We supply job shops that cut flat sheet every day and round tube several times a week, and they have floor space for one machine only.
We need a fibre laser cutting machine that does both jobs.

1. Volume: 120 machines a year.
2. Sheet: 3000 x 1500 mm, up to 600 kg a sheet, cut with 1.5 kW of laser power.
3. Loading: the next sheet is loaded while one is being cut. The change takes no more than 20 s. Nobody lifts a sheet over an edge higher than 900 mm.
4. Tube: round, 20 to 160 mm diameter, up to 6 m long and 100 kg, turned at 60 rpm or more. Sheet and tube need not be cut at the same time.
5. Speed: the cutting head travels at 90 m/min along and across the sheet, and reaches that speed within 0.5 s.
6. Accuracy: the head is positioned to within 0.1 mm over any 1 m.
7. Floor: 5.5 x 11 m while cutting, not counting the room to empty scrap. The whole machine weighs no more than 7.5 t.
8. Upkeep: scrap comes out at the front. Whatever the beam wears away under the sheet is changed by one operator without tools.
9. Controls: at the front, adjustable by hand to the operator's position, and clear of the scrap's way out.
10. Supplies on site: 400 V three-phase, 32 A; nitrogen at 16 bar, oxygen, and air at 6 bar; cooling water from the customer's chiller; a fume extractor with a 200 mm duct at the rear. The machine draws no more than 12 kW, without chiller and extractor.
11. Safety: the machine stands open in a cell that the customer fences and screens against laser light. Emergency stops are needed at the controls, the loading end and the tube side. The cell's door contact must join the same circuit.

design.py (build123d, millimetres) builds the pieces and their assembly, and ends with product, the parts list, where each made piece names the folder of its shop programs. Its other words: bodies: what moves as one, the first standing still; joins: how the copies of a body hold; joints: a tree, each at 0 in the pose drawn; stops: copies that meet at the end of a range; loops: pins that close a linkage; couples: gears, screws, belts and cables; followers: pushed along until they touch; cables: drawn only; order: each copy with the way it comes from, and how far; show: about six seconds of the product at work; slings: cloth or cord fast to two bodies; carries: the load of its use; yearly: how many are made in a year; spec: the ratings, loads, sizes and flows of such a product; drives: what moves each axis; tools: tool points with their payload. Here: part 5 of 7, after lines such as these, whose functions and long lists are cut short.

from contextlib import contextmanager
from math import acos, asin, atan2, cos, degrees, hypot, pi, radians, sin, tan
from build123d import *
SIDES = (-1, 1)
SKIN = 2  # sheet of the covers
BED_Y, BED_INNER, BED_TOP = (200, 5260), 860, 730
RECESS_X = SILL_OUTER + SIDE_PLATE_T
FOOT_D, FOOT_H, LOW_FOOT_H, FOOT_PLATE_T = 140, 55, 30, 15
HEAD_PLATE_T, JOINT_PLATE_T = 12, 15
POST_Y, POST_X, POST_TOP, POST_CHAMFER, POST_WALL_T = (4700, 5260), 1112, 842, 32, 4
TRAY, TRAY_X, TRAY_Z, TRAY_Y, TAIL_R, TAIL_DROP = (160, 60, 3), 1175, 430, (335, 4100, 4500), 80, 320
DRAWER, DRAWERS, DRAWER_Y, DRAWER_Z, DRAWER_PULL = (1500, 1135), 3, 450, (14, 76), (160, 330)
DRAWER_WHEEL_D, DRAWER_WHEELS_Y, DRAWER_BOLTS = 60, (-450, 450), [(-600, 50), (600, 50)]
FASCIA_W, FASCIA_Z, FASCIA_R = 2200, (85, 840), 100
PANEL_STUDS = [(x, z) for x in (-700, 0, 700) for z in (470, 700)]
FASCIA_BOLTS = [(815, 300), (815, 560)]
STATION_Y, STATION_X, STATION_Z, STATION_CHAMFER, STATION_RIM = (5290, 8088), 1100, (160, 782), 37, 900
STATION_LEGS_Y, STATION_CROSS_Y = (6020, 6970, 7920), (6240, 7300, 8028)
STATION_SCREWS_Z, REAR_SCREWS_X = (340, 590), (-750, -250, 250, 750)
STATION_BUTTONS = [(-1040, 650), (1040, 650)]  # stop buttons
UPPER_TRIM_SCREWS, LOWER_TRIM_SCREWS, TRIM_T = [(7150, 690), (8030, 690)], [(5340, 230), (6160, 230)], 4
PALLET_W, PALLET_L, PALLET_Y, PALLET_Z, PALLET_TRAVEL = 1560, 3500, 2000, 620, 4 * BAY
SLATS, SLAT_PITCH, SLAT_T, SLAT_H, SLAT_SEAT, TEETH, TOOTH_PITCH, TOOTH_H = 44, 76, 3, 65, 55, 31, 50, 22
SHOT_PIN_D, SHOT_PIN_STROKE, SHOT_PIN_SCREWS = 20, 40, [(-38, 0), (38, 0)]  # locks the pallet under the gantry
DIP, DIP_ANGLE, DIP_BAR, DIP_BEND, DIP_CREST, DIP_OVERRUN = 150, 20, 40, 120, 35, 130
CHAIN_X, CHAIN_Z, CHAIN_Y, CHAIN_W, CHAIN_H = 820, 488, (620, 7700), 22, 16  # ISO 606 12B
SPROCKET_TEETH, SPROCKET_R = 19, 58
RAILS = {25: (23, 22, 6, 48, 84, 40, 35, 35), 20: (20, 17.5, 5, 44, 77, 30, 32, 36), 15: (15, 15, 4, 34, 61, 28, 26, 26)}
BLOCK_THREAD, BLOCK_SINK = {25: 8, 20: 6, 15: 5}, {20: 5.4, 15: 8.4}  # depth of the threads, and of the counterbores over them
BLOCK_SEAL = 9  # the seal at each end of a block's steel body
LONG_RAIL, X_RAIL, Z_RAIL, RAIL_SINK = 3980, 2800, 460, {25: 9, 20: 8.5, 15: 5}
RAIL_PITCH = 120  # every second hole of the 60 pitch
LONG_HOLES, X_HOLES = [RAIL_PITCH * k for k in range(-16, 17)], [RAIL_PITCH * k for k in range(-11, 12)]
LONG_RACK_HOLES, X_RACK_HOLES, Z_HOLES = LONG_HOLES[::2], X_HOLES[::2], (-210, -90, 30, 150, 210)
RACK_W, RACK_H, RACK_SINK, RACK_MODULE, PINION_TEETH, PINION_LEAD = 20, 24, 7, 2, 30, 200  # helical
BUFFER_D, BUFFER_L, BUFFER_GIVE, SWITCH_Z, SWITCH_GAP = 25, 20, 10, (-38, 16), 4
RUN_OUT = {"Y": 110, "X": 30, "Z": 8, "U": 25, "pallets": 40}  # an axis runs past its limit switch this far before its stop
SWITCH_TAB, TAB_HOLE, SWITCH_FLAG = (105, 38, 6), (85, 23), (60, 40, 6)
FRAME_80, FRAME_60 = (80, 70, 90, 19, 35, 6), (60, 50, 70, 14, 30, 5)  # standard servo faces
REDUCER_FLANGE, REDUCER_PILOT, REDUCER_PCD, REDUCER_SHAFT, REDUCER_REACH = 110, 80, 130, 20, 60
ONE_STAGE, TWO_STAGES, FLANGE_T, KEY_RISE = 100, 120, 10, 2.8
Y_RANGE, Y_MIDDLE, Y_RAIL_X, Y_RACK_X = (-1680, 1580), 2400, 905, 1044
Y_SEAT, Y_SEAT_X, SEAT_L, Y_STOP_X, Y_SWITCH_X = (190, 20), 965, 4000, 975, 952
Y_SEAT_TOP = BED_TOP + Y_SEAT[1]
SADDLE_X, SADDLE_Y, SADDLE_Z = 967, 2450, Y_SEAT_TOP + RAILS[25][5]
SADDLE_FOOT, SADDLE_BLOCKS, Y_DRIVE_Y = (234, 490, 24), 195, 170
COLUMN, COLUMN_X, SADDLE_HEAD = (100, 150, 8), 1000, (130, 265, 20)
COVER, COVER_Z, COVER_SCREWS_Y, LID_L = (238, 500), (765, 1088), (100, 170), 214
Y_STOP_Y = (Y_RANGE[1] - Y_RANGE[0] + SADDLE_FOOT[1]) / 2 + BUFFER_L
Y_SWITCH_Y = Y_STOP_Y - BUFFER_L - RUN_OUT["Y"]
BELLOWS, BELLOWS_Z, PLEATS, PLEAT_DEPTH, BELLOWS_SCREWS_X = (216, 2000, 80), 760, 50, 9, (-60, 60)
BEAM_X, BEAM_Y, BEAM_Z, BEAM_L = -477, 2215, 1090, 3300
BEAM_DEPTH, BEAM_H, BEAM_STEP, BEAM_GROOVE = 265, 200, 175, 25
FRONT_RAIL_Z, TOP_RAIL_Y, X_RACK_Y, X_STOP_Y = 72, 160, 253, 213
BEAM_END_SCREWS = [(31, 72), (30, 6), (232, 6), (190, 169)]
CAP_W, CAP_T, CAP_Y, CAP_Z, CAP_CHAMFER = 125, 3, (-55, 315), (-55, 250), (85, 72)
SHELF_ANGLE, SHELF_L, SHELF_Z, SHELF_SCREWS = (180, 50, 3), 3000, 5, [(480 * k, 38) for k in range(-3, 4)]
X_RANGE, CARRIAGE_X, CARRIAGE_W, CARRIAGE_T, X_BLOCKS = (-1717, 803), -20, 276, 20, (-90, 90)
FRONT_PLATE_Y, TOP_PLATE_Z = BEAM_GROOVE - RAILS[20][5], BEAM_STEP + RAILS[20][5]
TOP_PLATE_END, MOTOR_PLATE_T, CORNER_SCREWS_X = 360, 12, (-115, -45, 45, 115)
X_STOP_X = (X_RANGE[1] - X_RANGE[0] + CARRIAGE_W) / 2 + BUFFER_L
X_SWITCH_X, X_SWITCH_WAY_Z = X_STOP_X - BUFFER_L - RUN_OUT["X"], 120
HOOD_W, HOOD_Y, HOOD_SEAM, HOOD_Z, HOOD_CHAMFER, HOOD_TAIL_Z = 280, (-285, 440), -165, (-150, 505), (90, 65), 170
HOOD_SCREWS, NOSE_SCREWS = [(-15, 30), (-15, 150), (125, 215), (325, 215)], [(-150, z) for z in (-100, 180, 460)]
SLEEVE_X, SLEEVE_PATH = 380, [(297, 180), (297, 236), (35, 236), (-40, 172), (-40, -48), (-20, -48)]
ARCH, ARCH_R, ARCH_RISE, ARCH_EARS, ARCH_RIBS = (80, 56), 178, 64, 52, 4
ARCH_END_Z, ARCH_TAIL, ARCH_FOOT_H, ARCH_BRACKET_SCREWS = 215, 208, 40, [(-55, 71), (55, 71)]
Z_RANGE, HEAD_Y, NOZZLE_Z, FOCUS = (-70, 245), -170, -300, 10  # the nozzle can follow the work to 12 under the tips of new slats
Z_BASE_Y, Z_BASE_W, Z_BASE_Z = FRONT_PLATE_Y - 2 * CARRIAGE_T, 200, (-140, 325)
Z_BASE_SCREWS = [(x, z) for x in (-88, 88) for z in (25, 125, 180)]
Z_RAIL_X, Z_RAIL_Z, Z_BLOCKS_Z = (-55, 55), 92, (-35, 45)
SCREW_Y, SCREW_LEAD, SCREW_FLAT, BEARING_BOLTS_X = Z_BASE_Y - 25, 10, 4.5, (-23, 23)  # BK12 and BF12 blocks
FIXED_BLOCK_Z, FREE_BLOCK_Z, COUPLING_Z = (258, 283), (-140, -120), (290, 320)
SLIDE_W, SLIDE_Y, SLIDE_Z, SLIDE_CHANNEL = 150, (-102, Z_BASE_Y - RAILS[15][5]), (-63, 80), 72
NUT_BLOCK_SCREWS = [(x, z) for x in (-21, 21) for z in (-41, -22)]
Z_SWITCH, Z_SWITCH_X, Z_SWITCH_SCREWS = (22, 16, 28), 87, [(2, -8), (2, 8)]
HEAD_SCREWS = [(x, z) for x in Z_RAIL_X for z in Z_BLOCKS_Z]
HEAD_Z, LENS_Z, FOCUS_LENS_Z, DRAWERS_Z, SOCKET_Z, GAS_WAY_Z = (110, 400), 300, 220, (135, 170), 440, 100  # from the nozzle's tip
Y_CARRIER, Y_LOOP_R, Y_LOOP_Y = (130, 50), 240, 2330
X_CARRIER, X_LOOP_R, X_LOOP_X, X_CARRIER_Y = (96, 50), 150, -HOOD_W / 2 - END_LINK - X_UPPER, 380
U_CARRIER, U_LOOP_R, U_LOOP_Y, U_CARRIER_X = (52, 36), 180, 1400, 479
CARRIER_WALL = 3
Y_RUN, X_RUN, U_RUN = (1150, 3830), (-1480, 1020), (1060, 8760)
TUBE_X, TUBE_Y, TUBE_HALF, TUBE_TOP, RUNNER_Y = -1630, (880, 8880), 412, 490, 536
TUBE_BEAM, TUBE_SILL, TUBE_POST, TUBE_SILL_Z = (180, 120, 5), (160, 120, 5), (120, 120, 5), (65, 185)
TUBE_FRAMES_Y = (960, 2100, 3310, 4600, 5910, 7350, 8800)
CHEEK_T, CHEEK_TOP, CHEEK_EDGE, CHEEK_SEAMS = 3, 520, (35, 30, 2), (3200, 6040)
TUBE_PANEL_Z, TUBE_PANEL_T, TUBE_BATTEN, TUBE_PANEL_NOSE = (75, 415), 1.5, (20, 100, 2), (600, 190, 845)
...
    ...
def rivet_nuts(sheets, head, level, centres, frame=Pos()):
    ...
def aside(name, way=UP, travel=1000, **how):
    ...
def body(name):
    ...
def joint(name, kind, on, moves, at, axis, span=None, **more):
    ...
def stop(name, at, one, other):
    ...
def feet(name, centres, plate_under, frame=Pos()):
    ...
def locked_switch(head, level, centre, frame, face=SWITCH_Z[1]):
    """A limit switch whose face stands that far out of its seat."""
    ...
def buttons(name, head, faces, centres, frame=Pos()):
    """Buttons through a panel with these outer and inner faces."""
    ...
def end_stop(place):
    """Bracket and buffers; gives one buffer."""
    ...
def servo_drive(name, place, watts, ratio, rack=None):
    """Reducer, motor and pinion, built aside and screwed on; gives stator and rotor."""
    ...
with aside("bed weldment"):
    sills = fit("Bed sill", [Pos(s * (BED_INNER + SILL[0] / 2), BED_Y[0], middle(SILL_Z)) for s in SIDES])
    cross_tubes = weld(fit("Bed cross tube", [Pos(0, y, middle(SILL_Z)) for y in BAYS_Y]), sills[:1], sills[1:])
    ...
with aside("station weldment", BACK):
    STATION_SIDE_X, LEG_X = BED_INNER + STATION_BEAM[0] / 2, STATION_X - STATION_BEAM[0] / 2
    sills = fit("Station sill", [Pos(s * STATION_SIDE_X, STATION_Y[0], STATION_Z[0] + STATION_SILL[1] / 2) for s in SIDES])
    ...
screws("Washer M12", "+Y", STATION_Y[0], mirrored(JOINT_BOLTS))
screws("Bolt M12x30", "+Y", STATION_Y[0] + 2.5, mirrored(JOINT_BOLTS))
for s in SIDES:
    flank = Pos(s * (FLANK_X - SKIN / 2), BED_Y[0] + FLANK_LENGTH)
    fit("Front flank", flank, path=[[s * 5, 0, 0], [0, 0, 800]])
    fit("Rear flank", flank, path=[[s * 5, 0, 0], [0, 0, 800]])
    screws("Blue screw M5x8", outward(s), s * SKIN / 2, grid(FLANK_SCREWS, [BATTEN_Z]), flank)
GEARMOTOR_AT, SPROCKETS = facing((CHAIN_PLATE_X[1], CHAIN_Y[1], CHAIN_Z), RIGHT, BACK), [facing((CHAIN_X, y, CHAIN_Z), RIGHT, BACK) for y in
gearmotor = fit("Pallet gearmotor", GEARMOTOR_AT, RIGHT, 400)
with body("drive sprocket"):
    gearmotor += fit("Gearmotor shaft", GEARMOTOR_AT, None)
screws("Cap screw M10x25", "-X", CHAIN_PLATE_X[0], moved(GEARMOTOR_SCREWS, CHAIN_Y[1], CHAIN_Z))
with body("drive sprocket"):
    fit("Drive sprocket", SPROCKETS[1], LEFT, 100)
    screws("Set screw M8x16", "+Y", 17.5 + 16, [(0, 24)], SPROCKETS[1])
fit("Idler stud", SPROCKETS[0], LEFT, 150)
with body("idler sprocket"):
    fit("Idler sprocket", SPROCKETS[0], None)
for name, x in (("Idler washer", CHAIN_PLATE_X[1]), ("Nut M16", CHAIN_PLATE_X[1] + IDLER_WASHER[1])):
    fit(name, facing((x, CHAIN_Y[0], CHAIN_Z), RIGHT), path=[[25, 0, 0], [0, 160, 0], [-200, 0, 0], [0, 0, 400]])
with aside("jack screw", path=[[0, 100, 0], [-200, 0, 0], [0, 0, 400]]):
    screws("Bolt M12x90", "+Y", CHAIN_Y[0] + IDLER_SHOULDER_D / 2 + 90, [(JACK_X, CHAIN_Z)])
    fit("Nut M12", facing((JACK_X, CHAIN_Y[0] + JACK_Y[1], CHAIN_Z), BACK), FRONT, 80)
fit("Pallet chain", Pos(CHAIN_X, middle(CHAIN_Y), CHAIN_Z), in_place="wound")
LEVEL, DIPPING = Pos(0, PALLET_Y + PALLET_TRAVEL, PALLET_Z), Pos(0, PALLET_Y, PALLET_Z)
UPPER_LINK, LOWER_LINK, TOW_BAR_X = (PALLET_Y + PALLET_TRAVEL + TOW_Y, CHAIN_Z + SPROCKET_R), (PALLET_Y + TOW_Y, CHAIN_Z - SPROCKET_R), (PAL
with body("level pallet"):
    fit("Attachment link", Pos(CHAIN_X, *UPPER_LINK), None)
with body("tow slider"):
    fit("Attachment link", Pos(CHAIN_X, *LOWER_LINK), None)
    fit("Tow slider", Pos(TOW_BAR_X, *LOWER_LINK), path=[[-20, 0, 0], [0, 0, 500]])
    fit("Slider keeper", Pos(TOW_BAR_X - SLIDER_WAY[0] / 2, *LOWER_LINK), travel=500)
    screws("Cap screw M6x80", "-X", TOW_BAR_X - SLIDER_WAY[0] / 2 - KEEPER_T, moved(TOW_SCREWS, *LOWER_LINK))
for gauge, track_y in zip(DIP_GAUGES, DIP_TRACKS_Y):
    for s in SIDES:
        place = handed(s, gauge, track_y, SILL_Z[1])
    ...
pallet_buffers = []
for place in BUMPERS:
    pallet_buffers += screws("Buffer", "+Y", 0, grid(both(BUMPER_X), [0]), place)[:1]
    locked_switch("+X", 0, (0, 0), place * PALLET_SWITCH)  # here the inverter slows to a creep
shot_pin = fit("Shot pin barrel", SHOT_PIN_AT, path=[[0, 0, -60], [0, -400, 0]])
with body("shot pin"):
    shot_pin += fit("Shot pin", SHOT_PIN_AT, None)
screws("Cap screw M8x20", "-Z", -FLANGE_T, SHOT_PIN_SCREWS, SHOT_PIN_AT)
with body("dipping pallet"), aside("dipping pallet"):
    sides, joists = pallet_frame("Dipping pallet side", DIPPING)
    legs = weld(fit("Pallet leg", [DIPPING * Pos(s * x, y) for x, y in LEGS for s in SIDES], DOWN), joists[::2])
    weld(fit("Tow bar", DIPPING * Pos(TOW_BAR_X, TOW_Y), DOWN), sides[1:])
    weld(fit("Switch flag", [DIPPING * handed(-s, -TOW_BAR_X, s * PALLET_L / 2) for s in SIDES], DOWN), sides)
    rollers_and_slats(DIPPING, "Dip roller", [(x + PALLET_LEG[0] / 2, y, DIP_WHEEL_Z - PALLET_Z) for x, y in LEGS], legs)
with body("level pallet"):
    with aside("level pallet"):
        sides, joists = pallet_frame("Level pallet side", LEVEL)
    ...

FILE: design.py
join("rests", [f"Slat-{k + 1}" for k in range(2 * SLATS)], *[[f"Slat comb-{k}" for k in range(first, 13, 3)] for first in (1, 3)])
joint("shot pin", "slide", "frame", "shot pin", SHOT_PIN_AT.position, DOWN, (0, SHOT_PIN_STROKE))
joint("pallets", "slide", "frame", "level pallet", LEVEL.position, FRONT, (0, PALLET_TRAVEL), after={"shot pin": SHOT_PIN_STROKE})
joint("tow", "slide", "frame", "tow slider", (CHAIN_X, *LOWER_LINK), BACK, (0, PALLET_TRAVEL))
joint("dip", "slide", "tow slider", "dipping pallet", (TOW_BAR_X, *LOWER_LINK), UP, (-DIP, 0))
joint("drive sprocket", "hinge", "frame", "drive sprocket", SPROCKETS[1].position, RIGHT)
joint("idler sprocket", "hinge", "frame", "idler sprocket", SPROCKETS[0].position, RIGHT)
COUPLES += [{"follows": "drive sprocket", "drive": "pallets", "ratio": degrees(1 / SPROCKET_R), "cable": True},
            {"follows": "idler sprocket", "drive": "drive sprocket", "between": ["Idler sprocket-1", "Drive sprocket-1"], "belt": "Pallet chain-1"},
            {"follows": "tow", "drive": "pallets", "ratio": 1, "cable": True}]  # the same chain's other strand
DRIVES.append({"joint": "pallets", "by": gearmotor, "rated": 5500, "peak": 11000, "speed": 280, "brake": True})
DRIVES.append({"joint": "shot pin", "by": shot_pin, "rated": 550, "peak": 550, "speed": 100})
for end in (0, SHOT_PIN_STROKE):
    stop("shot pin", end, *shot_pin)
stop("pallets", 0, "Pallet end-4", pallet_buffers[1])
stop("pallets", PALLET_TRAVEL, "Pallet end-3", pallet_buffers[0])
for s, skin in zip(SIDES, ("Left station skin", "Right station skin")):
    fit("Station track cover", [handed(s, 0, y, BED_TOP) for y in STATION_COVERS_Y])
    screws("Button screw M5x8", "+Z", BED_TOP + 3, [(s * x, y + at) for at in STATION_COVERS_Y for x, y in TRACK_COVER_SCREWS])
    rivet_nuts(fit(skin, Pos(), (s, 0, 0)), outward(s), s * (STATION_X + SKIN), UPPER_TRIM_SCREWS + LOWER_TRIM_SCREWS)
    screws("Blue screw M5x8", outward(s), s * (STATION_X + SKIN), grid(STATION_LEGS_Y, STATION_SCREWS_Z))
    for trim in ("Upper trim", "Lower trim"):
        fit(trim, Pos(s * (STATION_X + SKIN + TRIM_T / 2), 0), (s, 0, 0))
    screws("White screw M5x10", outward(s), s * (STATION_X + SKIN + TRIM_T), UPPER_TRIM_SCREWS + LOWER_TRIM_SCREWS)
with aside("station back", BACK, 300):
    fit("Station back", Pos(0, STATION_Y[1]))
    buttons("Stop button", "+Y", (STATION_Y[1] + SKIN, STATION_Y[1]), STATION_BUTTONS)
screws("Blue screw M5x8", "+Y", STATION_Y[1] + SKIN, REAR_SCREWS)


def rail_with_blocks(rail_name, size, place, stations, moving, screw, screws_at):
    """A rail comes with its blocks on it; one that stands over a screw is pushed aside for it."""
    fit(rail_name, place, tuple(place.z_axis.direction))
    with body(moving):
        blocks = fit(f"Guide block {size}", [place * Pos(0, at) for at in stations], None)
    screws(screw, "+Z", RAILS[size][1] - RAIL_SINK[size], grid([0], screws_at), place, 200)
    pushed = {copy: list(place.y_axis.direction * (y + RAIL_PITCH / 2 - at)) for copy, at in zip(blocks, stations) for y in screws_at if abs(y - at) < RAILS[size][4] / 2 + RAILS[size][2]}
    STEPS[-1][-1].update({"aside": pushed} if pushed else {})
    return blocks


def screwed_rack(name, place, stations):
    copy = fit(name, place)[0]
    screws("Cap screw M6x30", "+Z", RACK_H - RACK_SINK, grid([0], stations), place, 200)
    return copy


# Y axis
y_motors = []
for s, name in zip(SIDES, ("Y left", "Y right")):
    place, saddle = Pos(s * Y_RAIL_X, Y_MIDDLE, Y_SEAT_TOP), Pos(s * SADDLE_X, SADDLE_Y)
    rail_with_blocks("Long rail", 25, place, both(SADDLE_BLOCKS, SADDLE_Y - Y_MIDDLE), "gantry", "Cap screw M6x25", LONG_HOLES)
    y_rack = screwed_rack("Long rack", Pos(s * Y_RACK_X, Y_MIDDLE, Y_SEAT_TOP), LONG_RACK_HOLES)
    for y in both(Y_SWITCH_Y, Y_MIDDLE):
        locked_switch("+Z", Y_SEAT_TOP, (s * Y_SWITCH_X, y), Pos(), RAILS[25][5] - SWITCH_GAP)
    y_buffers = [end_stop(handed(end, end * s * Y_STOP_X, Y_MIDDLE - end * Y_STOP_Y, Y_SEAT_TOP)) for end in (1, -1)]
    with body("gantry"):
        top = SADDLE_Z + SADDLE_FOOT[2]
        with aside(f"{name} saddle"):
            saddle_foot = fit("Saddle foot" if s > 0 else "Left saddle foot", saddle * Pos(0, 0, COVER_SCREW_Z))
            column = weld(fit("Saddle column", Pos(s * COLUMN_X, BEAM_Y + BEAM_DEPTH / 2, top)), saddle_foot)
            weld(fit("Saddle head", Pos(s * COLUMN_X, BEAM_Y + BEAM_DEPTH / 2, BEAM_Z)), column)
        screws("Cap screw M6x30", "+Z", top, [(s * x, y) for x, y in block_holes(25, Y_BLOCKS)], saddle)
        y_motors.append(servo_drive(name, saddle * Pos(s * Y_DRIVE[0], Y_DRIVE[1], top) * Rot(0, 0, 90 * s), 1000, 5, (y_rack, -s)))
joint("Y", "slide", "frame", "gantry", (Y_RAIL_X, SADDLE_Y, SADDLE_Z), BACK, Y_RANGE)
DRIVES.append({"joint": "Y", "by": y_motors[1], "rated": 950, "peak": 2850, "speed": 1667})  # the left motor gives half of this, in step with the right
for at, buffer in zip(Y_RANGE, y_buffers):
    stop("Y", at, *saddle_foot, buffer)

# X axis
BEAM, CARRIAGE, ALONG_X = Pos(BEAM_X, BEAM_Y, BEAM_Z), Pos(CARRIAGE_X, BEAM_Y, BEAM_Z), Rot(0, 0, -90)
with body("gantry"):
    fit("Beam", BEAM)
    screws("Cap screw M8x35", "-Z", -SADDLE_HEAD[2], BEAM_BOLTS, BEAM)
    for place in (BEAM * Pos(0, TOP_RAIL_Y, BEAM_STEP) * ALONG_X, BEAM * Pos(0, BEAM_GROOVE, FRONT_RAIL_Z) * Rot(90, 0, 0) * ALONG_X):
        rail_with_blocks("X rail", 20, place, [CARRIAGE_X - BEAM_X + x for x in X_BLOCKS], "carriage", "Cap screw M5x20", X_HOLES)
    x_rack = screwed_rack("X rack", BEAM * Pos(0, X_RACK_Y, BEAM_STEP) * ALONG_X, X_RACK_HOLES)
    join("press", screws("Cable bush", "+Y", BEAM_DEPTH, grid(both(X_SWITCH_X), [X_SWITCH_WAY_Z]), BEAM), ["Beam-1"])
    for at, end in zip(X_RANGE, SIDES):
        locked_switch("+Z", BEAM_STEP, (end * X_SWITCH_X, X_STOP_Y), BEAM, RAILS[20][5] - SWITCH_GAP)
        stop("X", at, "Carriage top-1", end_stop(BEAM * Pos(end * X_STOP_X, X_STOP_Y, BEAM_STEP) * Rot(0, 0, 90 * end)))
with body("carriage"):
    fit("Carriage top", CARRIAGE)
    screws("Cap screw M5x20", "+Z", CARRIAGE_TOP - BLOCK_SINK[20], TOP_BLOCK_SCREWS, CARRIAGE)
    fit("Carriage front", CARRIAGE, FRONT)
    screws("Cap screw M5x20", "-Y", FRONT_PLATE_Y - CARRIAGE_T + BLOCK_SINK[20], FRONT_BLOCK_SCREWS, CARRIAGE)
    screws("Cap screw M8x25", "-Y", FRONT_PLATE_Y - CARRIAGE_T + 9, CORNER_SCREWS, CARRIAGE)
    fit("X motor plate", CARRIAGE * Pos(*X_DRIVE, CARRIAGE_TOP))
    x_motor = servo_drive("X", CARRIAGE * Pos(*X_DRIVE, CARRIAGE_TOP + MOTOR_PLATE_T) * Rot(0, 0, 90), 750, 5, (x_rack, -1))
joint("X", "slide", "gantry", "carriage", (CARRIAGE * Pos(0, TOP_RAIL_Y, TOP_PLATE_Z)).position, RIGHT, X_RANGE)  # the controller lifts the head over the left bellows, and keeps it off the chuck housing
DRIVES.append({"joint": "X", "by": x_motor, "rated": 355, "peak": 1065, "speed": 1667})

# Z axis and head
SCREW, NOZZLE = CARRIAGE * Pos(0, SCREW_Y), CARRIAGE * Pos(0, HEAD_Y, NOZZLE_Z)

with body("carriage"):
    fit("Z base", CARRIAGE, FRONT)
    screws("Cap screw M8x25", "-Y", Z_BASE_Y + 9, Z_BASE_SCREWS, CARRIAGE)
    for x in Z_RAIL_X:
        place = CARRIAGE * Pos(x, Z_BASE_Y, Z_RAIL_Z) * Rot(90, 0, 0)
        rail_with_blocks("Z rail", 15, place, [z - Z_RAIL_Z for z in Z_BLOCKS_Z], "head", "Cap screw M4x20", Z_HOLES)
    fit("Fixed bearing block", SCREW, FRONT)
    fit("Floating bearing block", SCREW, None)
    with body("Z screw"):
        fit("Ball screw", SCREW, None)
    with body("head"):
        fit("Ball nut", SCREW, None)
        fit("Nut block", SCREW, None)
    screws("Cap screw M6x45", "-Y", SCREW_Y - 8, BEARING_BOLTS, CARRIAGE)
    with body("Z screw"):
        fit("Coupling", SCREW)
    fit("Z motor plate", CARRIAGE * Pos(0, 0, Z_BASE_Z[1]))
    Z_MOTOR = SCREW * Pos(0, 0, Z_BASE_Z[1] + MOTOR_PLATE_T)
    screws("Cap screw M6x25", "+Z", Z_BASE_Z[1] + MOTOR_PLATE_T, Z_MOTOR_SCREWS, CARRIAGE)
    z_motor = fit("Servo stator 400", Z_MOTOR)
    with body("Z screw"):
        z_motor += fit("Servo rotor 400", Z_MOTOR, None)
        for r, z in COUPLING_SCREWS:
            screws("Set screw M4x8", "-Y", -r - 8, [(0, z)], SCREW)
    screws("Cap screw M5x20", "+Z", FLANGE_T, circle_of(FRAME_60[2], 4, 45), Z_MOTOR)
    for x, z in Z_SWITCHES:
        fit("Z limit switch", CARRIAGE * Pos(x, Z_BASE_Y, z), FRONT)
        screws("Cap screw M4x25", "-Y", Z_BASE_Y - Z_SWITCH[1], moved(Z_SWITCH_SCREWS, x, z), CARRIAGE)
with body("head"):
    fit("Z slide", CARRIAGE, FRONT)
    screws("Cap screw M4x25", "-Y", SLIDE_Y[0] + BLOCK_SINK[15], block_holes(15, HEAD_SCREWS), CARRIAGE)
    screws("Cap screw M5x16", "-Y", SLIDE_Y[0] + 6, NUT_BLOCK_SCREWS, CARRIAGE)
    rivet_nuts(fit("Z carrier bracket", CARRIAGE, FRONT), "+Z", ARCH_END_Z, ARCH_END_SCREWS, CARRIAGE)
    screws("Cap screw M6x16", "-Y", SLIDE_Y[0] - 3, ARCH_BRACKET_SCREWS, CARRIAGE)
    with aside("cutting head", FRONT, 300):
        for name, heights in (("Head body", [0]), ("Lens pair", [FOCUS_LENS_Z]), ("Glass drawer", DRAWERS_Z), ("Cover glass", DRAWERS_Z), ("Upper cover glass", [0]), ("Nozzle ceramic", [0]), ("Locking ring", [0])):
            fit(name, [NOZZLE * Pos(0, 0, z) for z in heights], UP if name == "Head body" else None)
        with body("lens"):
            fit("Lens carrier", NOZZLE * Pos(0, 0, LENS_Z), None)
            fit("Lens pair", NOZZLE * Pos(0, 0, LENS_Z), None)
        fit("Nozzle", NOZZLE, DOWN, 20)
    screws("Cap screw M6x25", "-Y", SLIDE_Y[0] - FLANGE_T, HEAD_SCREWS, CARRIAGE)
joint("Z", "slide", "carriage", "head", SCREW.position, UP, Z_RANGE)
joint("Z screw", "hinge", "carriage", "Z screw", (SCREW * Pos(0, 0, middle(FIXED_BLOCK_Z))).position, UP)
joint("focus", "slide", "head", "lens", (NOZZLE * Pos(0, 0, LENS_Z)).position, UP, both(FOCUS))
COUPLES.append({"follows": "Z screw", "drive": "Z", "ratio": -360 / SCREW_LEAD, "between": ["Ball screw-1", "Ball nut-1"], "unit": True})
DRIVES += [{"joint": "Z", "by": z_motor, "rated": 700, "peak": 2100, "speed": 500, "brake": True}, {"joint": "focus", "by": ["Head body-1", "Lens carrier-1"], "rated": 40, "peak": 60, "speed": 80}]
stop("Z", Z_RANGE[0], "Nut block-1", "Floating bearing block-1")
stop("Z", Z_RANGE[1], "Z slide-1", "Z motor plate-1")
for at in both(FOCUS):
    stop("focus", at, "Lens carrier-1", "Head body-1")

# Covers and carriers of the gantry
SLINGS = []
for s in SIDES:
    saddle = Pos(s * SADDLE_X, SADDLE_Y)
    with body("gantry"):
        for half in SIDES:
            cover = fit("Saddle cover", saddle * handed(half, 0, 0), path=[[half * 8, 0, 0], [0, -half * 900, 0], [0, 0, 900]])
            rivet_nuts(cover, "-Y", -COVER[1] / 2, grid(BELLOWS_SCREWS_X, [BELLOWS_Z + EAR_Z]), saddle * handed(half, 0, 0))
        with aside(f"saddle lid {s}"):
            lid = fit("Saddle lid", saddle)
            for half in SIDES:
                rivet_nuts(lid, outward(half), half * (COVER[0] / 2 - SKIN), [LID_SCREW], saddle)
        if s > 0:
            rivet_nuts(fit("Y carrier bracket", saddle, RIGHT), "+Z", Y_LOOP_Z + Y_TONGUE_Z, Y_TONGUE_SCREWS, Pos(TRAY_X, Y_LOOP_Y))
        for half in SIDES:
            bracket = Y_BRACKET_SCREWS * (s == half == 1)
            screws("White screw M5x10", outward(half), half * COVER[0] / 2, [p for p in [*COVER_SCREWS, LID_SCREW] if p not in bracket], saddle)
            if bracket:
                screws("Button screw M5x14", "+X", COVER[0] / 2 + 3, bracket, saddle)
    for end, y, wall in ((1, BED_Y[0], HEAD_PLATE_T), (-1, POST_Y[0], POST_WALL_T)):
        place = handed(end, end * s * SADDLE_X, y, BELLOWS_Z)
        bellows = join("glue", fit("Bellows", place), fit("Bellows end plate", place, None))
        with body("gantry"):
            SLINGS.append([*join("glue", bellows, fit("Bellows frame", place, None)), "frame", "gantry"])
        screws(f"Cap screw M5x{wall + 4}", "-Y", -wall, grid(BELLOWS_SCREWS_X, [BELLOWS[2] / 2]), place)
        with body("gantry"):
            screws("Button screw M5x8", "-Y", BELLOWS[1] - SKIN, grid(BELLOWS_SCREWS_X, [EAR_Z]), place)
Y_LOOP, X_LOOP = Pos(TRAY_X, Y_LOOP_Y, Y_LOOP_Z), CARRIAGE * Pos(X_LOOP_X, X_CARRIER_Y, X_LOOP_Z) * ALONG_X
ARCH_AT = CARRIAGE * Pos(0, HEAD_Y + ARCH_R, HOOD_Z[1] + ARCH_RISE) * Rot(-90, 0, 0)


def carrier(axis, place, span, loop, travel):
    """The trough, and the bend that rolls along it half as far as the axis."""
    fit(f"{axis} carrier run", place, UP, 60)
    with body(f"{axis} bend"):
        fit(f"{axis} carrier loop", loop, None)
    screws("Button screw M5x8", "+Z", CARRIER_WALL, run_screws(span), place)
    joint(f"{axis} bend", "slide", MOVING[-1], f"{axis} bend", loop.position, loop.y_axis.direction, [end / 2 for end in travel])
    COUPLES.append({"follows": f"{axis} bend", "drive": axis, "ratio": 0.5, "cable": True})


carrier("Y", Pos(TRAY_X, 0, TRAY_Z + TRAY[2]), Y_RUN, Y_LOOP, Y_RANGE)
with body("gantry"):
    fit("Y carrier end", Y_LOOP, RIGHT)
    screws("Button screw M5x8", "+Z", Y_TONGUE_Z + CARRIER_WALL, Y_TONGUE_SCREWS, Y_LOOP)
    shelf = fit("Carrier shelf", BEAM * Pos(0, BEAM_DEPTH, SHELF_Z), BACK)
    rivet_nuts(shelf, "+Z", SHELF_Z + SHELF_ANGLE[2], [(x, X_CARRIER_Y) for _, x in run_screws(X_RUN)], BEAM)
    screws("Button screw M5x10", "+Y", BEAM_DEPTH + SHELF_ANGLE[2], SHELF_SCREWS, BEAM)
    carrier("X", BEAM * Pos(0, X_CARRIER_Y, SHELF_Z + SHELF_ANGLE[2]) * ALONG_X, X_RUN, X_LOOP, X_RANGE)
    for s in SIDES:
        with aside(f"beam cap {outward(s)}", (s, 0, 0), 300):
            cap = fit("Cap end", BEAM * Pos(s * (BEAM_L + CAP_T) / 2, 0))
            weld(fit("Cap shell", BEAM * Pos(s * (BEAM_L + CAP_T - CAP_W) / 2, 0), (-s, 0, 0)), cap)
        fit("Cap panel", BEAM * Pos(s * (BEAM_L + 3 * CAP_T) / 2, 0), (s, 0, 0))
        screws("White screw M5x16", outward(s), s * (BEAM_L / 2 + 2 * CAP_T), BEAM_END_SCREWS, BEAM)
with body("carriage"):
    with aside("hood"):
        roof = fit("Hood roof", CARRIAGE)
        for s in SIDES:
            hood_side = weld(fit("Right hood side" if s > 0 else "Left hood side", CARRIAGE * Pos(s * (HOOD_W - SKIN) / 2, 0), (s, 0, 0)), roof)
            weld(fit("Beam sleeve", CARRIAGE * Pos(s * (SLEEVE_X + HOOD_W / 2) / 2, 0), (s, 0, 0)), hood_side)
        rivet_nuts(roof, "+Z", HOOD_Z[1], ARCH_SCREWS, CARRIAGE)
        rivet_nuts(["Left hood side-1"], "-X", -HOOD_W / 2, moved(X_FLANGE_SCREWS, *WINDOW), CARRIAGE)
    fit("Arch foot", CARRIAGE * Pos(*ARCH_LEGS[1], HOOD_Z[1]))
    screws("Button screw M5x8", "+Z", HOOD_Z[1] + CARRIER_WALL, ARCH_SCREWS, CARRIAGE)
    with body("head"):
        fit("Cable arch", ARCH_AT, travel=400)
        screws("Button screw M5x8", "+Z", ARCH_END_Z + CARRIER_WALL, ARCH_END_SCREWS, CARRIAGE)
    with aside("hood nose", FRONT, 300):
        nose = fit("Hood nose", CARRIAGE)
        for s in SIDES:
            strip = weld(fit("Nose strip", CARRIAGE * Pos(s * (CARRIAGE_W / 2 - 1.5), 0), BACK), nose)
            rivet_nuts(strip, outward(s), s * CARRIAGE_W / 2, NOSE_SCREWS, CARRIAGE)
        brow = weld(fit("Nose brow", CARRIAGE), ["Nose strip-1", "Nose strip-2"])
        weld(fit("Nose top", CARRIAGE), brow)
        join("glue", fit("Diamond pane", CARRIAGE * Pos(0, HOOD_Y[0] + SKIN), BACK), nose)  # acrylic foam tape
    for s in SIDES:
        screws("White screw M5x10", outward(s), s * HOOD_W / 2, HOOD_SCREWS + NOSE_SCREWS, CARRIAGE, 300, True)
    fit("X carrier end", X_LOOP, LEFT, 100)
    screws("Button screw M5x8", "-X", -HOOD_W / 2 - CARRIER_WALL, moved(X_FLANGE_SCREWS, *WINDOW), CARRIAGE)

# Fascia
with aside("fascia", FRONT, 400):
    fascia = fit("Fascia", Pos())
    weld(fit("Fascia backing", Pos(), BACK), fascia)
    for s in SIDES:
        cheek = weld(fit("Fascia cheek", Pos(s * (FASCIA_W - SKIN) / 2, 0), (s, 0, 0)), fascia)
        weld(fit("Fascia lug", handed(s, 0, BED_Y[0] - HEAD_PLATE_T - 3), BACK), cheek)
    with aside("fascia panel", FRONT, 300):
        panel = fit("Fascia panel", Pos())
        join("press", fit("Stud M5x12", [facing((x, 0, z), BACK) for x, z in PANEL_STUDS], FRONT, 20), panel)  # self-clinching, drawn without their heads
    screws("Nut M5", "+Y", 2 * SKIN, PANEL_STUDS)
screws("Cap screw M8x20", "+Y", BED_Y[0], mirrored(FASCIA_BOLTS), travel=60)

# Scrap drawers
with body("drawers"), aside("scrap drawers", FRONT, DRAWER_Y + DRAWERS * DRAWER[1] + 100):
    for k in reversed(range(DRAWERS)):
        place = Pos(0, DRAWER_Y + (k + 0.5) * DRAWER[1])
        with aside(f"scrap drawer {k + 1}"):
            pan = fit("Scrap drawer", place)
            ends = weld(fit("Drawer end", [place * Pos(0, y) for y in both((DRAWER[1] - SKIN) / 2)]), pan)
            if k == 0:
                weld(fit("Drawer pull", Pos(0, DRAWER_Y, DRAWER_Z[1])), ends[:1])
            for s in SIDES:
                screws("Drawer roller", outward(s), s * DRAWER[0] / 2, grid(DRAWER_WHEELS_Y, [DRAWER_WHEEL_D / 2]), place)
                screws("Nut M8", outward(-s), s * (DRAWER[0] / 2 - SKIN), grid(DRAWER_WHEELS_Y, [DRAWER_WHEEL_D / 2]), place)
        if k < DRAWERS - 1:
            screws("Cap screw M8x12", "-Y", DRAWER[1] / 2 - SKIN, DRAWER_BOLTS, place)
            screws("Nut M8", "+Y", DRAWER[1] / 2 + SKIN, DRAWER_BOLTS, place)
joint("drawers", "slide", "frame", "drawers", (0, DRAWER_Y, 0), FRONT, (0, DRAWER_Y + DRAWERS * DRAWER[1]), loose=True)  # they roll on the floor

# Tube bed
TUBE, U_RAILS_Y = Pos(TUBE_X, 0), both(LONG_RAIL / 2, middle(TUBE_Y))
TUBE_PANEL_SCREWS = [(y + at, middle(TUBE_PANEL_Z)) for y in TUBE_BATTENS_Y for at in TUBE_SCREWS_Y]
U_SWITCHES = [TUBE * Pos(-U_RAIL_X - RAILS[25][3] / 2 - SWITCH_GAP - SWITCH_Z[1], y + at + end * (RAILS[25][4] / 2 - BLOCK_SEAL - RUN_OUT["U"]), U_SEAT_TOP + TAB_HOLE[1])
              for y, at, end in zip(U_BLOCKS_Y, (0, U_TRAVEL), SIDES)]  # they see the guide blocks go by
with aside("tube bed", LEFT):
    sills = fit("Tube bed sill", [TUBE * Pos(x, y, middle(TUBE_SILL_Z)) for x, y in grid(both(TUBE_SILL_X), row(RUNNER_Y, TUBE_SILL_L, 2))], singly=True)
    weld(sills[::2], sills[1::2])
    weld(fit("Runner cap", [TUBE * Pos(x, RUNNER_Y, middle(TUBE_SILL_Z)) for x in both(TUBE_SILL_X)], FRONT), sills[::2])
    under = [[sills[k + (y > RUNNER_Y + TUBE_SILL_L)] for y in TUBE_FRAMES_Y] for k in (0, 2)]
    rungs = weld(fit("Lower rung", [TUBE * Pos(0, y, middle(TUBE_SILL_Z)) for y in TUBE_FRAMES_Y]), *under)
    weld(fit("Foot plate", [TUBE * Pos(x, y, TUBE_SILL_Z[0]) for x, y in grid(both(TUBE_SILL_X), TUBE_FRAMES_Y[::2])], DOWN), under[0][::2] + under[1][::2])
    weld(fit("Support stand", [TUBE * Pos(x, y) for y in SUPPORTS_Y for x in both((STAND_W - LUG_T) / 2)]), [rungs[TUBE_FRAMES_Y.index(y)] for y in SUPPORTS_Y])
    posts = weld(fit("Tube bed post", [TUBE * Pos(x, y, TUBE_SILL_Z[1]) for x, y in grid(both(TUBE_SILL_X), TUBE_FRAMES_Y)]), under[0] + under[1])
    beams = fit("Tube bed beam", [TUBE * Pos(x, y, TUBE_BEAM_Z) for x, y in grid(both(TUBE_BEAM_X), row(TUBE_Y[0], SEAT_L, 2))], singly=True)
    over = [[beams[k + (y > middle(TUBE_Y))] for y in TUBE_FRAMES_Y] for k in (0, 2)]
    weld(beams[::2], beams[1::2])
    weld(posts, over[0] + over[1])
    weld(fit("Upper rung", [TUBE * Pos(0, y, TUBE_BEAM_Z) for y in TUBE_FRAMES_Y]), *over)
    seats = weld(fit("U rail seat", [TUBE * handed(-1, U_SEAT_X, y, TUBE_TOP) for y in U_RAILS_Y], singly=True), beams[:2])
    seats += weld(fit("U rack seat", [TUBE * handed(1, U_SEAT_X, y, TUBE_TOP) for y in U_RAILS_Y], singly=True), beams[2:])
    weld(fit("Tube bed wall", TUBE * Pos(0, TUBE_Y[0]), FRONT, 400), beams[::2])
    screws("Cap screw M6x6", "+Y", TUBE_Y[0], [TUBE_EARTH], TUBE)
    weld(fit("Cheek edge", [TUBE * Pos(x, y, TUBE_TOP + CHEEK_EDGE[1] / 2) for x, y in grid(both(TUBE_HALF - CHEEK_EDGE[0] / 2), row(TUBE_Y[0], SEAT_L, 2))], singly=True), beams)
    bed_end = weld(fit("Tube bed end", TUBE * Pos(0, TUBE_Y[1]), BACK), beams[1::2], sills[1::2])
    weld(fit("Tube bed end top", TUBE * Pos(0, TUBE_Y[1], TUBE_END[2])), bed_end)
    noses = weld(fit("Cheek nose", [TUBE * Pos(x, 0) for x in both(TUBE_HALF - CHEEK_EDGE[0] / 2)], FRONT), ["Cheek edge-1", "Cheek edge-3"])
    weld(fit("Inner cheek", [TUBE * Pos(x, 0) for x in both(TUBE_HALF - CHEEK_EDGE[0] - CHEEK_T / 2)], FRONT, 400), noses, sills[::2])
    for s, side_beams in zip(SIDES, (beams[:2], beams[2:])):
        x = s * (TUBE_HALF + CHEEK_T / 2)
        cheeks = fit("Front cheek", TUBE * Pos(x, 0), (s, 0, 0)) + fit("Cheek", [TUBE * Pos(x, y) for y in CHEEK_SEAMS], (s, 0, 0), singly=True)
        weld(cheeks, side_beams)
        weld(fit("End cheek", TUBE * Pos(s * (TUBE_END[0] + CHEEK_T) / 2, TUBE_Y[1]), (s, 0, 0)), bed_end)
        battens = weld(fit("Tube bed batten", [TUBE * handed(s, TUBE_HALF + CHEEK_T + TUBE_BATTEN[0] / 2, y, middle(TUBE_PANEL_Z)) for y in TUBE_BATTENS_Y], (s, 0, 0)), cheeks)
        rivet_nuts(battens, outward(s), s * (TUBE_HALF + CHEEK_T + TUBE_BATTEN[0]), TUBE_PANEL_SCREWS, TUBE)
    ties = weld(fit("Bed tie", [TUBE * Pos(0, y) for y in TIES_Y], DOWN), sills[2:3])
    arms = weld(fit("Gutter arm", [TUBE * Pos(0, y, TUBE_SILL_Z[0]) for y in GUTTER_ARMS_Y], DOWN), sills[3:])
    weld(fit("Front gutter", TUBE * Pos(U_CARRIER_X, 0, TUBE_SILL_Z[0]), travel=600), ties)
    weld(fit("Rear gutter", TUBE * Pos(U_CARRIER_X, 0, TUBE_SILL_Z[0]), travel=600), arms)
    weld(fit("Switch tab", U_SWITCHES), seats[:2])  # tabs and risers are tacked onto the milled seats, before painting
    weld(fit("Base riser", [TUBE * Pos(*p, U_SEAT_TOP) for p in RISERS]), seats[::2])
    rivet_nuts(["Front gutter-1", "Rear gutter-1"], "+Z", TUBE_SILL_Z[0] + GUTTER[2], run_screws(U_RUN), TUBE * Pos(U_CARRIER_X, 0))
    join("press", screws("Bed cable bush", "+Z", U_SEAT_TOP, grid([-U_WAY_X], U_WAYS_Y), TUBE), seats[:2])
    from_below = [[0, 0, -40], [U_WAY_X, 0, 0], [0, 0, 600]]
    join("press", fit("Bed cable bush", [TUBE * facing((-U_WAY_X, y, TUBE_TOP - TUBE_BEAM[1]), DOWN) for y in U_WAYS_Y], path=from_below), beams[:2])
    feet("Low levelling foot", grid(both(TUBE_SILL_X), TUBE_FRAMES_Y[::2]), TUBE_SILL_Z[0] - FOOT_PLATE_T, TUBE)
    for s, name in zip(SIDES, ("Left nose panel", "Right nose panel")):
        x = TUBE_HALF + CHEEK_T
        with aside(name.lower(), path=[[s * 2, 0, 0], [0, -2400, 0]]):
            panel = fit(name, TUBE * Pos(s * x, 0))
            weld(fit("Nose panel edge", TUBE * Pos(s * (x + TUBE_BATTEN[0] / 2), 0), (-s, 0, 0)), panel)
        fit("Tube bed panel", [TUBE * handed(s, x, y) for y in TUBE_BATTENS_Y[1:]], singly=True, path=[[s * 2, 0, 0], [0, 0, 40], [s * 40, 0, 0], [0, 0, 700]])
        screws("Blue screw M5x8", outward(s), s * (x + TUBE_BATTEN[0] + TUBE_PANEL_T), TUBE_PANEL_SCREWS, TUBE)
screws("Bolt M12x20", "-X", TIE_X - TIE_T, [p for y in TIES_Y for p in moved(TIE_BOLTS, y)], TUBE, 80)
U_LOOP = TUBE * Pos(U_CARRIER_X, U_LOOP_Y, U_LOOP_Z)
carrier("U", TUBE * Pos(U_CARRIER_X, 0, TUBE_SILL_Z[0] + GUTTER[2]), U_RUN, U_LOOP, (0, U_TRAVEL))


def pinned(name, frame, centre, grip):
    screws(name, "+X", grip / 2, [centre], frame, grip + 8)
    fit("E-clip 12", frame * facing((-grip / 2 - 0.22, *centre), LEFT, DOWN), travel=25)


for k, y in enumerate(SUPPORTS_Y, 1):
    at, lean = TUBE * Pos(0, y), atan2(ARM_CRANK[1] - CYLINDER_FOOT[1], ARM_CRANK[0] - CYLINDER_FOOT[0])
    cylinder_at = at * Pos(0, *CYLINDER_FOOT) * Rot(degrees(lean), 0, 0)
    with body(f"barrel {k}"):
        cylinder = fit("Cylinder barrel", cylinder_at, BACK, 400)
    with body(f"rod {k}"):
        cylinder += fit("Cylinder rod", cylinder_at, None)
    fit("Pin spacer", [at * Pos(x, *CYLINDER_FOOT) for x in both((STAND_W / 2 - LUG_T + EYE_W / 2) / 2)])
    pinned("Short pin", at, CYLINDER_FOOT, STAND_W)
    with body(f"support {k}"):
        with aside(f"support arm {k}"):
            brace = fit("Support brace", at * Pos(0, middle((ARM_PIVOT[0], ARM_ROLLER[0])) + 40, ARM_PIVOT[1]))
            for s in SIDES:
                weld(fit("Support arm", at * Pos(s * (FORK_W - LUG_T) / 2, 0), (s, 0, 0)), brace)
            fit("Support roller", at * facing((0, *ARM_ROLLER), RIGHT))  # turns freely on its pin
            pinned("Long pin", at, ARM_ROLLER, FORK_W)
        pinned("Long pin", at, ARM_PIVOT, FORK_W)
        fit("Crank spacer", [at * Pos(x, *ARM_CRANK) for x in both((FORK_W / 2 - LUG_T + EYE_W / 2) / 2)])
        pinned("Long pin", at, ARM_CRANK, FORK_W)
    joint(f"support arm {k}", "hinge", "frame", f"support {k}", (at * Pos(0, *ARM_PIVOT)).position, RIGHT, (0, 40))
    joint(f"barrel {k}", "hinge", "frame", f"barrel {k}", cylinder_at.position, RIGHT, (0, 7))
    joint(f"support {k}", "slide", f"barrel {k}", f"rod {k}", cylinder_at.position, (0, cos(lean), sin(lean)), (0, STROKE))
    LOOPS.append({"between": [f"rod {k}", f"support {k}"], "at": list((at * Pos(0, *ARM_CRANK)).position), "axis": RIGHT})
    DRIVES.append({"joint": f"support {k}", "by": cylinder, "rated": 2900, "peak": 2900, "speed": 100, "brake": True})
    for end in (0, STROKE):
        stop(f"support {k}", end, *cylinder)
for name in ("Front deck", "Middle deck", "Rear deck"):
    fit(name, TUBE * Pos(0, 0, TUBE_TOP))
screws("Button screw M5x10", "+Z", TUBE_TOP + DECK_T, DECK_SCREWS, TUBE)

# U, V and W axes
for place in U_SWITCHES:
    locked_switch("+X", 0, (0, 0), place)
for x, y in grid(both(U_RAIL_X), U_RAILS_Y):
    place = TUBE * Pos(x, y, U_SEAT_TOP)
    rail_with_blocks("Long rail", 25, place, [at - y for at in U_BLOCKS_Y if y == U_RAILS_Y[0]], "chuck carriage", "Cap screw M6x25", LONG_HOLES)
u_racks = [screwed_rack("Long rack", TUBE * Pos(U_RACK_X, y, U_SEAT_TOP), LONG_RACK_HOLES) for y in U_RAILS_Y]


def on_tube_axis(y, z=CHUCK_Z):
    return TUBE * Pos(0, y, z) * Rot(90, 0, 0)


def jaw(name, piece, place, chuck, copy, newtons):
    """One valve and a gear in its chuck keep the three jaws in step"""
    with body(name):
        pair = [copy, *fit(piece, place, None)]
    joint(name, "slide", chuck, name, (place * Pos(middle(JAW_HEEL), 0, -15)).position, -place.x_axis.direction, (0, JAW_STROKE))
    DRIVES.append({"joint": name, "by": pair, "rated": newtons, "peak": newtons, "speed": 50})
    for end in (0, JAW_STROKE):
        stop(name, end, *pair)


def chuck_drive(name, place, gear):
    motor, face, way = servo_drive(name, place, 750, 16), place * Pos(0, 0, GEAR_W - REDUCER_REACH), tuple(-place.z_axis.direction)
    with body(f"{name} pinion"):
        pinion = fit("Chuck pinion", face, way)
        fit("Shaft end washer", face * Pos(0, 0, -GEAR_W - 4), way)
        screws("Cap screw M8x20", "-Z", -GEAR_W - 4, [(0, 0)], face)
    COUPLES.insert(0, {"follows": f"{name} pinion", "drive": name, "ratio": -round(way[1]) * GEAR_TEETH[0] / GEAR_TEETH[1], "between": [*pinion, gear]})
    DRIVES.append({"joint": name, "by": motor, "rated": 68, "peak": 200, "speed": 480})
    return motor


def lowered(forward):
    return [[0, -forward, 0], [0, 0, 600]]


with body("chuck carriage"):
    fit("U carrier end", U_LOOP, travel=900)
    with aside("chuck stand"):
        base = fit("Chuck base", TUBE * Pos(0, 0, CHUCK_BASE_TOP))
        pedestal = weld(fit("Pedestal", on_tube_axis(PEDESTAL_Y[0])), base)
        weld(fit("Pedestal gusset", [TUBE * Pos(x, PEDESTAL_Y[0], CHUCK_BASE_TOP) for x in both(GUSSET_X)], FRONT), base, pedestal)
    screws("Heavy washer", "+Z", CHUCK_BASE_TOP, block_holes(25, U_BLOCKS), TUBE)
    screws("Cap screw M6x35", "+Z", CHUCK_BASE_TOP + 3, block_holes(25, U_BLOCKS), TUBE)
    screws("Cap screw M6x35", "+Z", CHUCK_BASE_TOP, U_CARRIER_SCREWS, TUBE)
    u_motor = servo_drive("U", TUBE * Pos(*U_DRIVE, CHUCK_BASE_TOP), 750, 10, (u_racks[0], -1))
    fit("Outer ring", on_tube_axis(RING_Y), path=lowered(6))
    with body("chuck"):
        fit("Inner ring", on_tube_axis(RING_Y), None)
    fit("Rotary air ring", on_tube_axis(RING_Y), path=lowered(6))
    screws("Cap screw M12x60", "+Z", 3, OUTER_BOLTS, on_tube_axis(RING_Y))

with body("chuck"):
    fit("Chuck spindle", on_tube_axis(RING_Y), FRONT, 400)
    fit("Chuck gear", on_tube_axis(GEAR_Y), BACK)
    screws("Cap screw M8x40", "-Z", -GEAR_W, GEAR_BOLTS, on_tube_axis(GEAR_Y))
    fit("Chuck body", on_tube_axis(CHUCK_Y), path=lowered(22))
    for k, turn in enumerate(JAW_TURNS, 1):
        jaw(f"jaw {k}", "Chuck jaw", on_tube_axis(CHUCK_Y) * Rot(0, 0, turn), "chuck", "Chuck body-1", 1800)
    screws("Cap screw M12x130", "+Z", -13, INNER_BOLTS, on_tube_axis(CHUCK_Y))
with body("chuck carriage"):
    w_motor = chuck_drive("W", on_tube_axis(PEDESTAL_Y[0], W_DRIVE_Z) * Rot(0, 0, -90), "Chuck gear-1")
    with aside("gear guard", BACK, 300):
        back = fit("Guard back", on_tube_axis(PEDESTAL_Y[0] + GUARD_L))
        weld(fit("Rear throat", TUBE * Pos(0, 0, CHUCK_Z), FRONT), back)
        roof = weld(fit("Gear guard", on_tube_axis(PEDESTAL_Y[0]), travel=600), back)
        for s in SIDES:
            weld(fit("Guard side", on_tube_axis(PEDESTAL_Y[0]) * Pos(s * (PEDESTAL_HALF + SKIN / 2), 0), (s, 0, 0)), back, roof)
    for s in SIDES:
        screws("Button screw M5x10", outward(s), s * (PEDESTAL_HALF + SKIN), moved(grid([middle(PEDESTAL_Y)], GUARD_SCREWS_Z), v=CHUCK_Z), TUBE)
with aside("front chuck stand", FRONT, 600):
    base = fit("Housing base", TUBE * Pos(0, 0, CHUCK_BASE_TOP))
    weld(fit("Front pedestal", on_tube_axis(FRONT_PEDESTAL_Y[0])), base)
    weld(fit("Housing lug", [TUBE * handed(s, HOUSING_W / 2 - SKIN, y, CHUCK_BASE_TOP) for s in SIDES for y in HOUSING_LUGS_Y]), base)
    stop("U", 0, "Chuck base-1", screws("Buffer", "+Y", CHUCK_BASE_Y[0] - BUFFER_L, U_BUFFERS, TUBE)[0])
    v_motor = chuck_drive("V", TUBE * facing((-GEAR_CENTRES, FRONT_PEDESTAL_Y[1], CHUCK_Z), BACK, RIGHT), "Front chuck rotor-1")
    fit("Front chuck case", on_tube_axis(FRONT_CHUCK_Y), path=lowered(34))
    with body("front chuck"):
        fit("Front chuck rotor", on_tube_axis(FRONT_CHUCK_Y) * Rot(0, 0, JAW_TURNS[0]), None)
    for k, turn in enumerate(JAW_TURNS, 1):
        place = on_tube_axis(FRONT_CHUCK_Y) * Rot(0, 0, turn)
        jaw(f"roller jaw {k}", "Roller jaw", place, "front chuck", "Front chuck rotor-1", 750)
        place *= facing((JAW_OPEN + JAW_ROLLER[0] / 2, 0, JAW_ROLLER[0] / 2 + 2), BACK)
        with body(f"jaw roller {k}"):
            fit("Jaw roller", place, None)
        joint(f"jaw roller {k}", "hinge", f"roller jaw {k}", f"jaw roller {k}", place.position, place.z_axis.direction)
    screws("Washer M8", "-Z", 0, FRONT_BOLTS, on_tube_axis(FRONT_PEDESTAL_Y[1]))
    screws("Cap screw M8x30", "-Z", -1.6, FRONT_BOLTS, on_tube_axis(FRONT_PEDESTAL_Y[1]))
screws("Cap screw M10x45", "+Z", CHUCK_BASE_TOP, RISERS, TUBE)  # tightened with a test bar in both chucks
with aside("chuck housing"):
    front = fit("Housing front", TUBE * Pos(0, HOUSING_Y[0]))
    weld(fit("Housing throat", TUBE * Pos(0, HOUSING_Y[0] + SKIN, CHUCK_Z), BACK), front)
    housing = weld(fit("Chuck housing", TUBE, BACK), front)
    weld(fit("Housing rim", TUBE * Pos(0, 0, CHUCK_BASE_TOP), FRONT), housing, front)
    with aside("housing back", BACK):
        back = fit("Housing back", TUBE)
        for s in SIDES:
            rivet_nuts(back, outward(s), s * (HOUSING_W / 2 - SKIN), BACK_SCREWS, TUBE)
        buttons("Stop button", "+Y", (HOUSING_Y[1], HOUSING_Y[1] - SKIN), [HOUSING_BUTTON], TUBE)
    for s in SIDES:
        screws("Blue screw M5x8", outward(s), s * HOUSING_W / 2, BACK_SCREWS, TUBE)
for s in SIDES:
    screws("Blue screw M5x8", outward(s), s * HOUSING_W / 2, grid(HOUSING_LUGS_Y, [HOUSING_SCREW_Z]), TUBE)
stop("U", U_TRAVEL, "Chuck base-1", screws("Buffer", "-Y", TUBE_Y[1], U_BUFFERS, TUBE)[0])
joint("U", "slide", "frame", "chuck carriage", (TUBE_X, U_DRIVE_Y, CHUCK_BASE_TOP), BACK, (0, U_TRAVEL))
joint("W", "hinge", "chuck carriage", "chuck", on_tube_axis(RING_Y + RING[2] / 2).position, FRONT)
joint("V", "hinge", "frame", "front chuck", on_tube_axis(FRONT_PEDESTAL_Y[1]).position, FRONT)
DRIVES.append({"joint": "U", "by": u_motor, "rated": 700, "peak": 2100, "speed": 500})


def casters(kind, frame, centres, height, wheel, nut_name, floor):
    for centre in centres:
        fit(f"{kind} caster fork", frame * Pos(*centre, height), DOWN, 30)
        fit(f"{kind} caster wheel", frame * facing((*centre, wheel / 2), RIGHT), None)
    screws(nut_name, "+Z", height + floor, centres, frame)


# Offcut cart
CART = TUBE * Pos(0, CART_Y)
HANDLE = CART * Pos(0, *HITCH) * Rot(HANDLE_DROOP, 0, 0)
with body("cart"), aside("cart", FRONT):
    cart_bin = fit("Cart bin", CART)
    ends = [weld(fit("Cart end", CART * Pos(0, s * (CART_L / 2 - 1.5)), (0, s, 0)), cart_bin) for s in SIDES]
    hitch = weld(fit("Hitch plate", CART * Pos(0, -CART_L / 2, HITCH[1]), FRONT), ends[0])
    lugs = weld(fit("Hitch lug", [CART * Pos(x, *HITCH) for x in both((FORK_W - LUG_T) / 2)], FRONT), hitch)
    weld(fit("Handle rest", HANDLE * Pos(0, -REST_AT, -(HANDLE_D + REST_D) / 2), FRONT), lugs)
    with body("handle"), aside("handle"):
        handle = fit("Handle rod", HANDLE)
        weld(fit("Handle hub", HANDLE, BACK) + fit("Handle grip", HANDLE * Pos(0, -HANDLE_L), FRONT), handle)
        for s in SIDES:
            join("press", screws("Grip plug", outward(s), s * GRIP[1] / 2, [(-HANDLE_L, 0)], HANDLE), ["Handle grip-1"])
    pinned("Long pin", CART, HITCH, FORK_W)
    casters("Cart", CART, CART_WHEELS, CART_Z[0], 50, "Nut M8", SKIN)
RIM = (-CART_L / 2 - HITCH[0], CART_Z[1] - HITCH[1])
HANDLE_RAISED = 180 + HANDLE_DROOP - degrees(atan2(RIM[1], RIM[0]) + asin(HANDLE_D / 2 / hypot(*RIM)))
joint("cart", "slide", "frame", "cart", CART.position, FRONT, (0, 600), loose=True)  # rolls away on the floor
joint("handle", "hinge", "cart", "handle", HANDLE.position, LEFT, (0, HANDLE_RAISED), holds_by="hand")
stop("handle", 0, "Handle rod-1", "Handle rest-1")
stop("handle", HANDLE_RAISED, "Handle rod-1", "Cart end-1")

# Console
ARM, CONSOLE = Pos(*PIVOT), Pos(PIVOT[0], PIVOT[1] - ARM_REACH)
with aside("pivot bracket", RIGHT, 400):
    bracket = fit("Pivot bracket", ARM * Pos(0, 0, BRACKET_Z))
    weld(fit("Wall plate", Pos(RECESS_X + WALL_PAD_T, PIVOT[1], BRACKET_Z), LEFT) + fit("Pivot housing", ARM, RIGHT), bracket)
    for z, way in ((BEARING_Z[0] + 1, DOWN), (BEARING_Z[0] + BEARING_L - PIVOT_BUSH[1] - 1, UP)):
        join("press", fit("Pivot bush", ARM * Pos(0, 0, z), way), ["Pivot housing-1"])
    join("press", screws("Arm cable bush", "+Y", ARM_TUBE[0] / 2, [(-150, BRACKET_Z)], ARM), bracket)
    with body("swing arm"):
        with aside("swing arm", DOWN, 100):
            elbow = fit("Arm elbow", CONSOLE * Pos(0, ELBOW_R, ARM_Z + ELBOW_R))
            arm = weld(fit("Swing arm", ARM * Pos(0, 0, ARM_Z), BACK), elbow)
            post = weld(fit("Console post", CONSOLE), elbow)
            knuckle = weld(fit("Arm knuckle", ARM, BACK), arm)
            collar = weld(fit("Swivel collar", CONSOLE), post)
            screws("Set screw M6x10", "-Y", -ELBOW[1] / 2 - 2, moved(ELBOW_SCREWS, v=ARM_Z + ELBOW_R), CONSOLE)  # they plug the holes for a draw wire
            join("press", fit("Pivot bush", [CONSOLE * Pos(0, 0, top - PIVOT_BUSH[1]) for top in (SET_SCREW_Z - 5, COLLAR_Z[1] - 1)], singly=True), collar)
            join("press", fit("Dowel 12x30", ARM * Pos(0, STOP_PIN_R, KNUCKLE_Z[1] - 22)), knuckle)
            fit("Friction washer", ARM * Pos(0, 0, KNUCKLE_Z[1]))
        fit("Friction washer", ARM * Pos(0, 0, JOURNAL_TOP - WASHER[1]))
        retainer = fit("Pivot retainer", ARM * Pos(0, 0, JOURNAL_TOP))
        join("press", screws("Arm cable bush", "+Z", JOURNAL_TOP + 5, [(0, 0)], ARM, 100), retainer)
        screws("Cap screw M5x16", "+Z", JOURNAL_TOP + 5, RETAINER_SCREWS, ARM)  # their torque sets the friction
    fit("Pivot cap", ARM * Pos(0, 0, BEARING_Z[1]))
    screws("Set screw M8x16", "+Y", CHAMBER_D / 2 - 0.14 + 16, [(0, CAP_SCREW_Z)], ARM)
screws("Cap screw M10x25", "+X", RECESS_X + WALL_PAD_T + WALL_PLATE[1], moved(WALL_BOLTS, PIVOT[1], BRACKET_Z))
with body("console"):
    with aside("console"):
        spigot = fit("Swivel spigot", CONSOLE)
        join("press", fit("Dowel 8x18", CONSOLE * Pos(-STOP_PIN_R, 0, COLLAR_Z[1] - 6), DOWN), spigot)
        fit("Friction washer", CONSOLE * Pos(0, 0, COLLAR_Z[1]), DOWN)
        fit("Keyboard shelf", CONSOLE * Pos(0, 0, DESK_Z))
        buttons("Stop button", "+Z", (DESK_Z + DESK[2], DESK_Z), [DESK_BUTTON], CONSOLE)
        fit("Monitor neck", CONSOLE, BACK)
        screws("Countersunk screw M6x20", "+Z", DESK_Z + DESK[2], DESK_SCREWS, CONSOLE)
        screws("Countersunk screw M6x16", "+Z", DESK_Z + DESK[2], NECK_SCREWS, CONSOLE)
        fit("Monitor", CONSOLE * SCREEN, tuple(SCREEN.z_axis.direction))
        fit("Monitor screen", CONSOLE * SCREEN, None)
        fit("Screen gasket", CONSOLE * SCREEN, None)
        screws("Cap screw M4x14", "-Z", -MONITOR[2] - NECK[1], VESA, CONSOLE * SCREEN)
    join("rests", fit("Keyboard", CONSOLE * Pos(-60, 0, DESK_Z + DESK[2]), FRONT) + fit("Mouse", CONSOLE * Pos(245, 5, DESK_Z + DESK[2]), FRONT), ["Keyboard shelf-1"])
with body("swing arm"):
    swivel_screw = screws("Set screw M8x25", "+X", JOURNAL_D / 2 - 3.04 + 25, [(0, SET_SCREW_Z)], CONSOLE)
joint("swing", "hinge", "frame", "swing arm", (*PIVOT, BEARING_Z[0]), UP, SWING, holds_by=["Friction washer-2", "Pivot housing-1"])
joint("swivel", "hinge", "swing arm", "console", (CONSOLE * Pos(0, 0, COLLAR_Z[1])).position, UP, SWIVEL, holds_by=[*swivel_screw, *spigot])
for swing, swivel in zip(SWING, SWIVEL):
    stop("swing", swing, "Dowel 12x30-1", "Pivot housing-1")
    stop("swivel", swivel, "Dowel 8x18-1", "Swivel collar-1")

# Cabinet
CASE = Pos(*CABINET_AT)
DOORS = [("door", "lock", CASE * Pos(0, -LEAF_Y), 178), ("rear door", "rear lock", CASE * Pos(0, LEAF_Y), 180)]  # the front one opens onto the rear one's handle


def on_plate(y, z):
    return CASE * facing((PLATE_X, y, z), LEFT, FRONT)
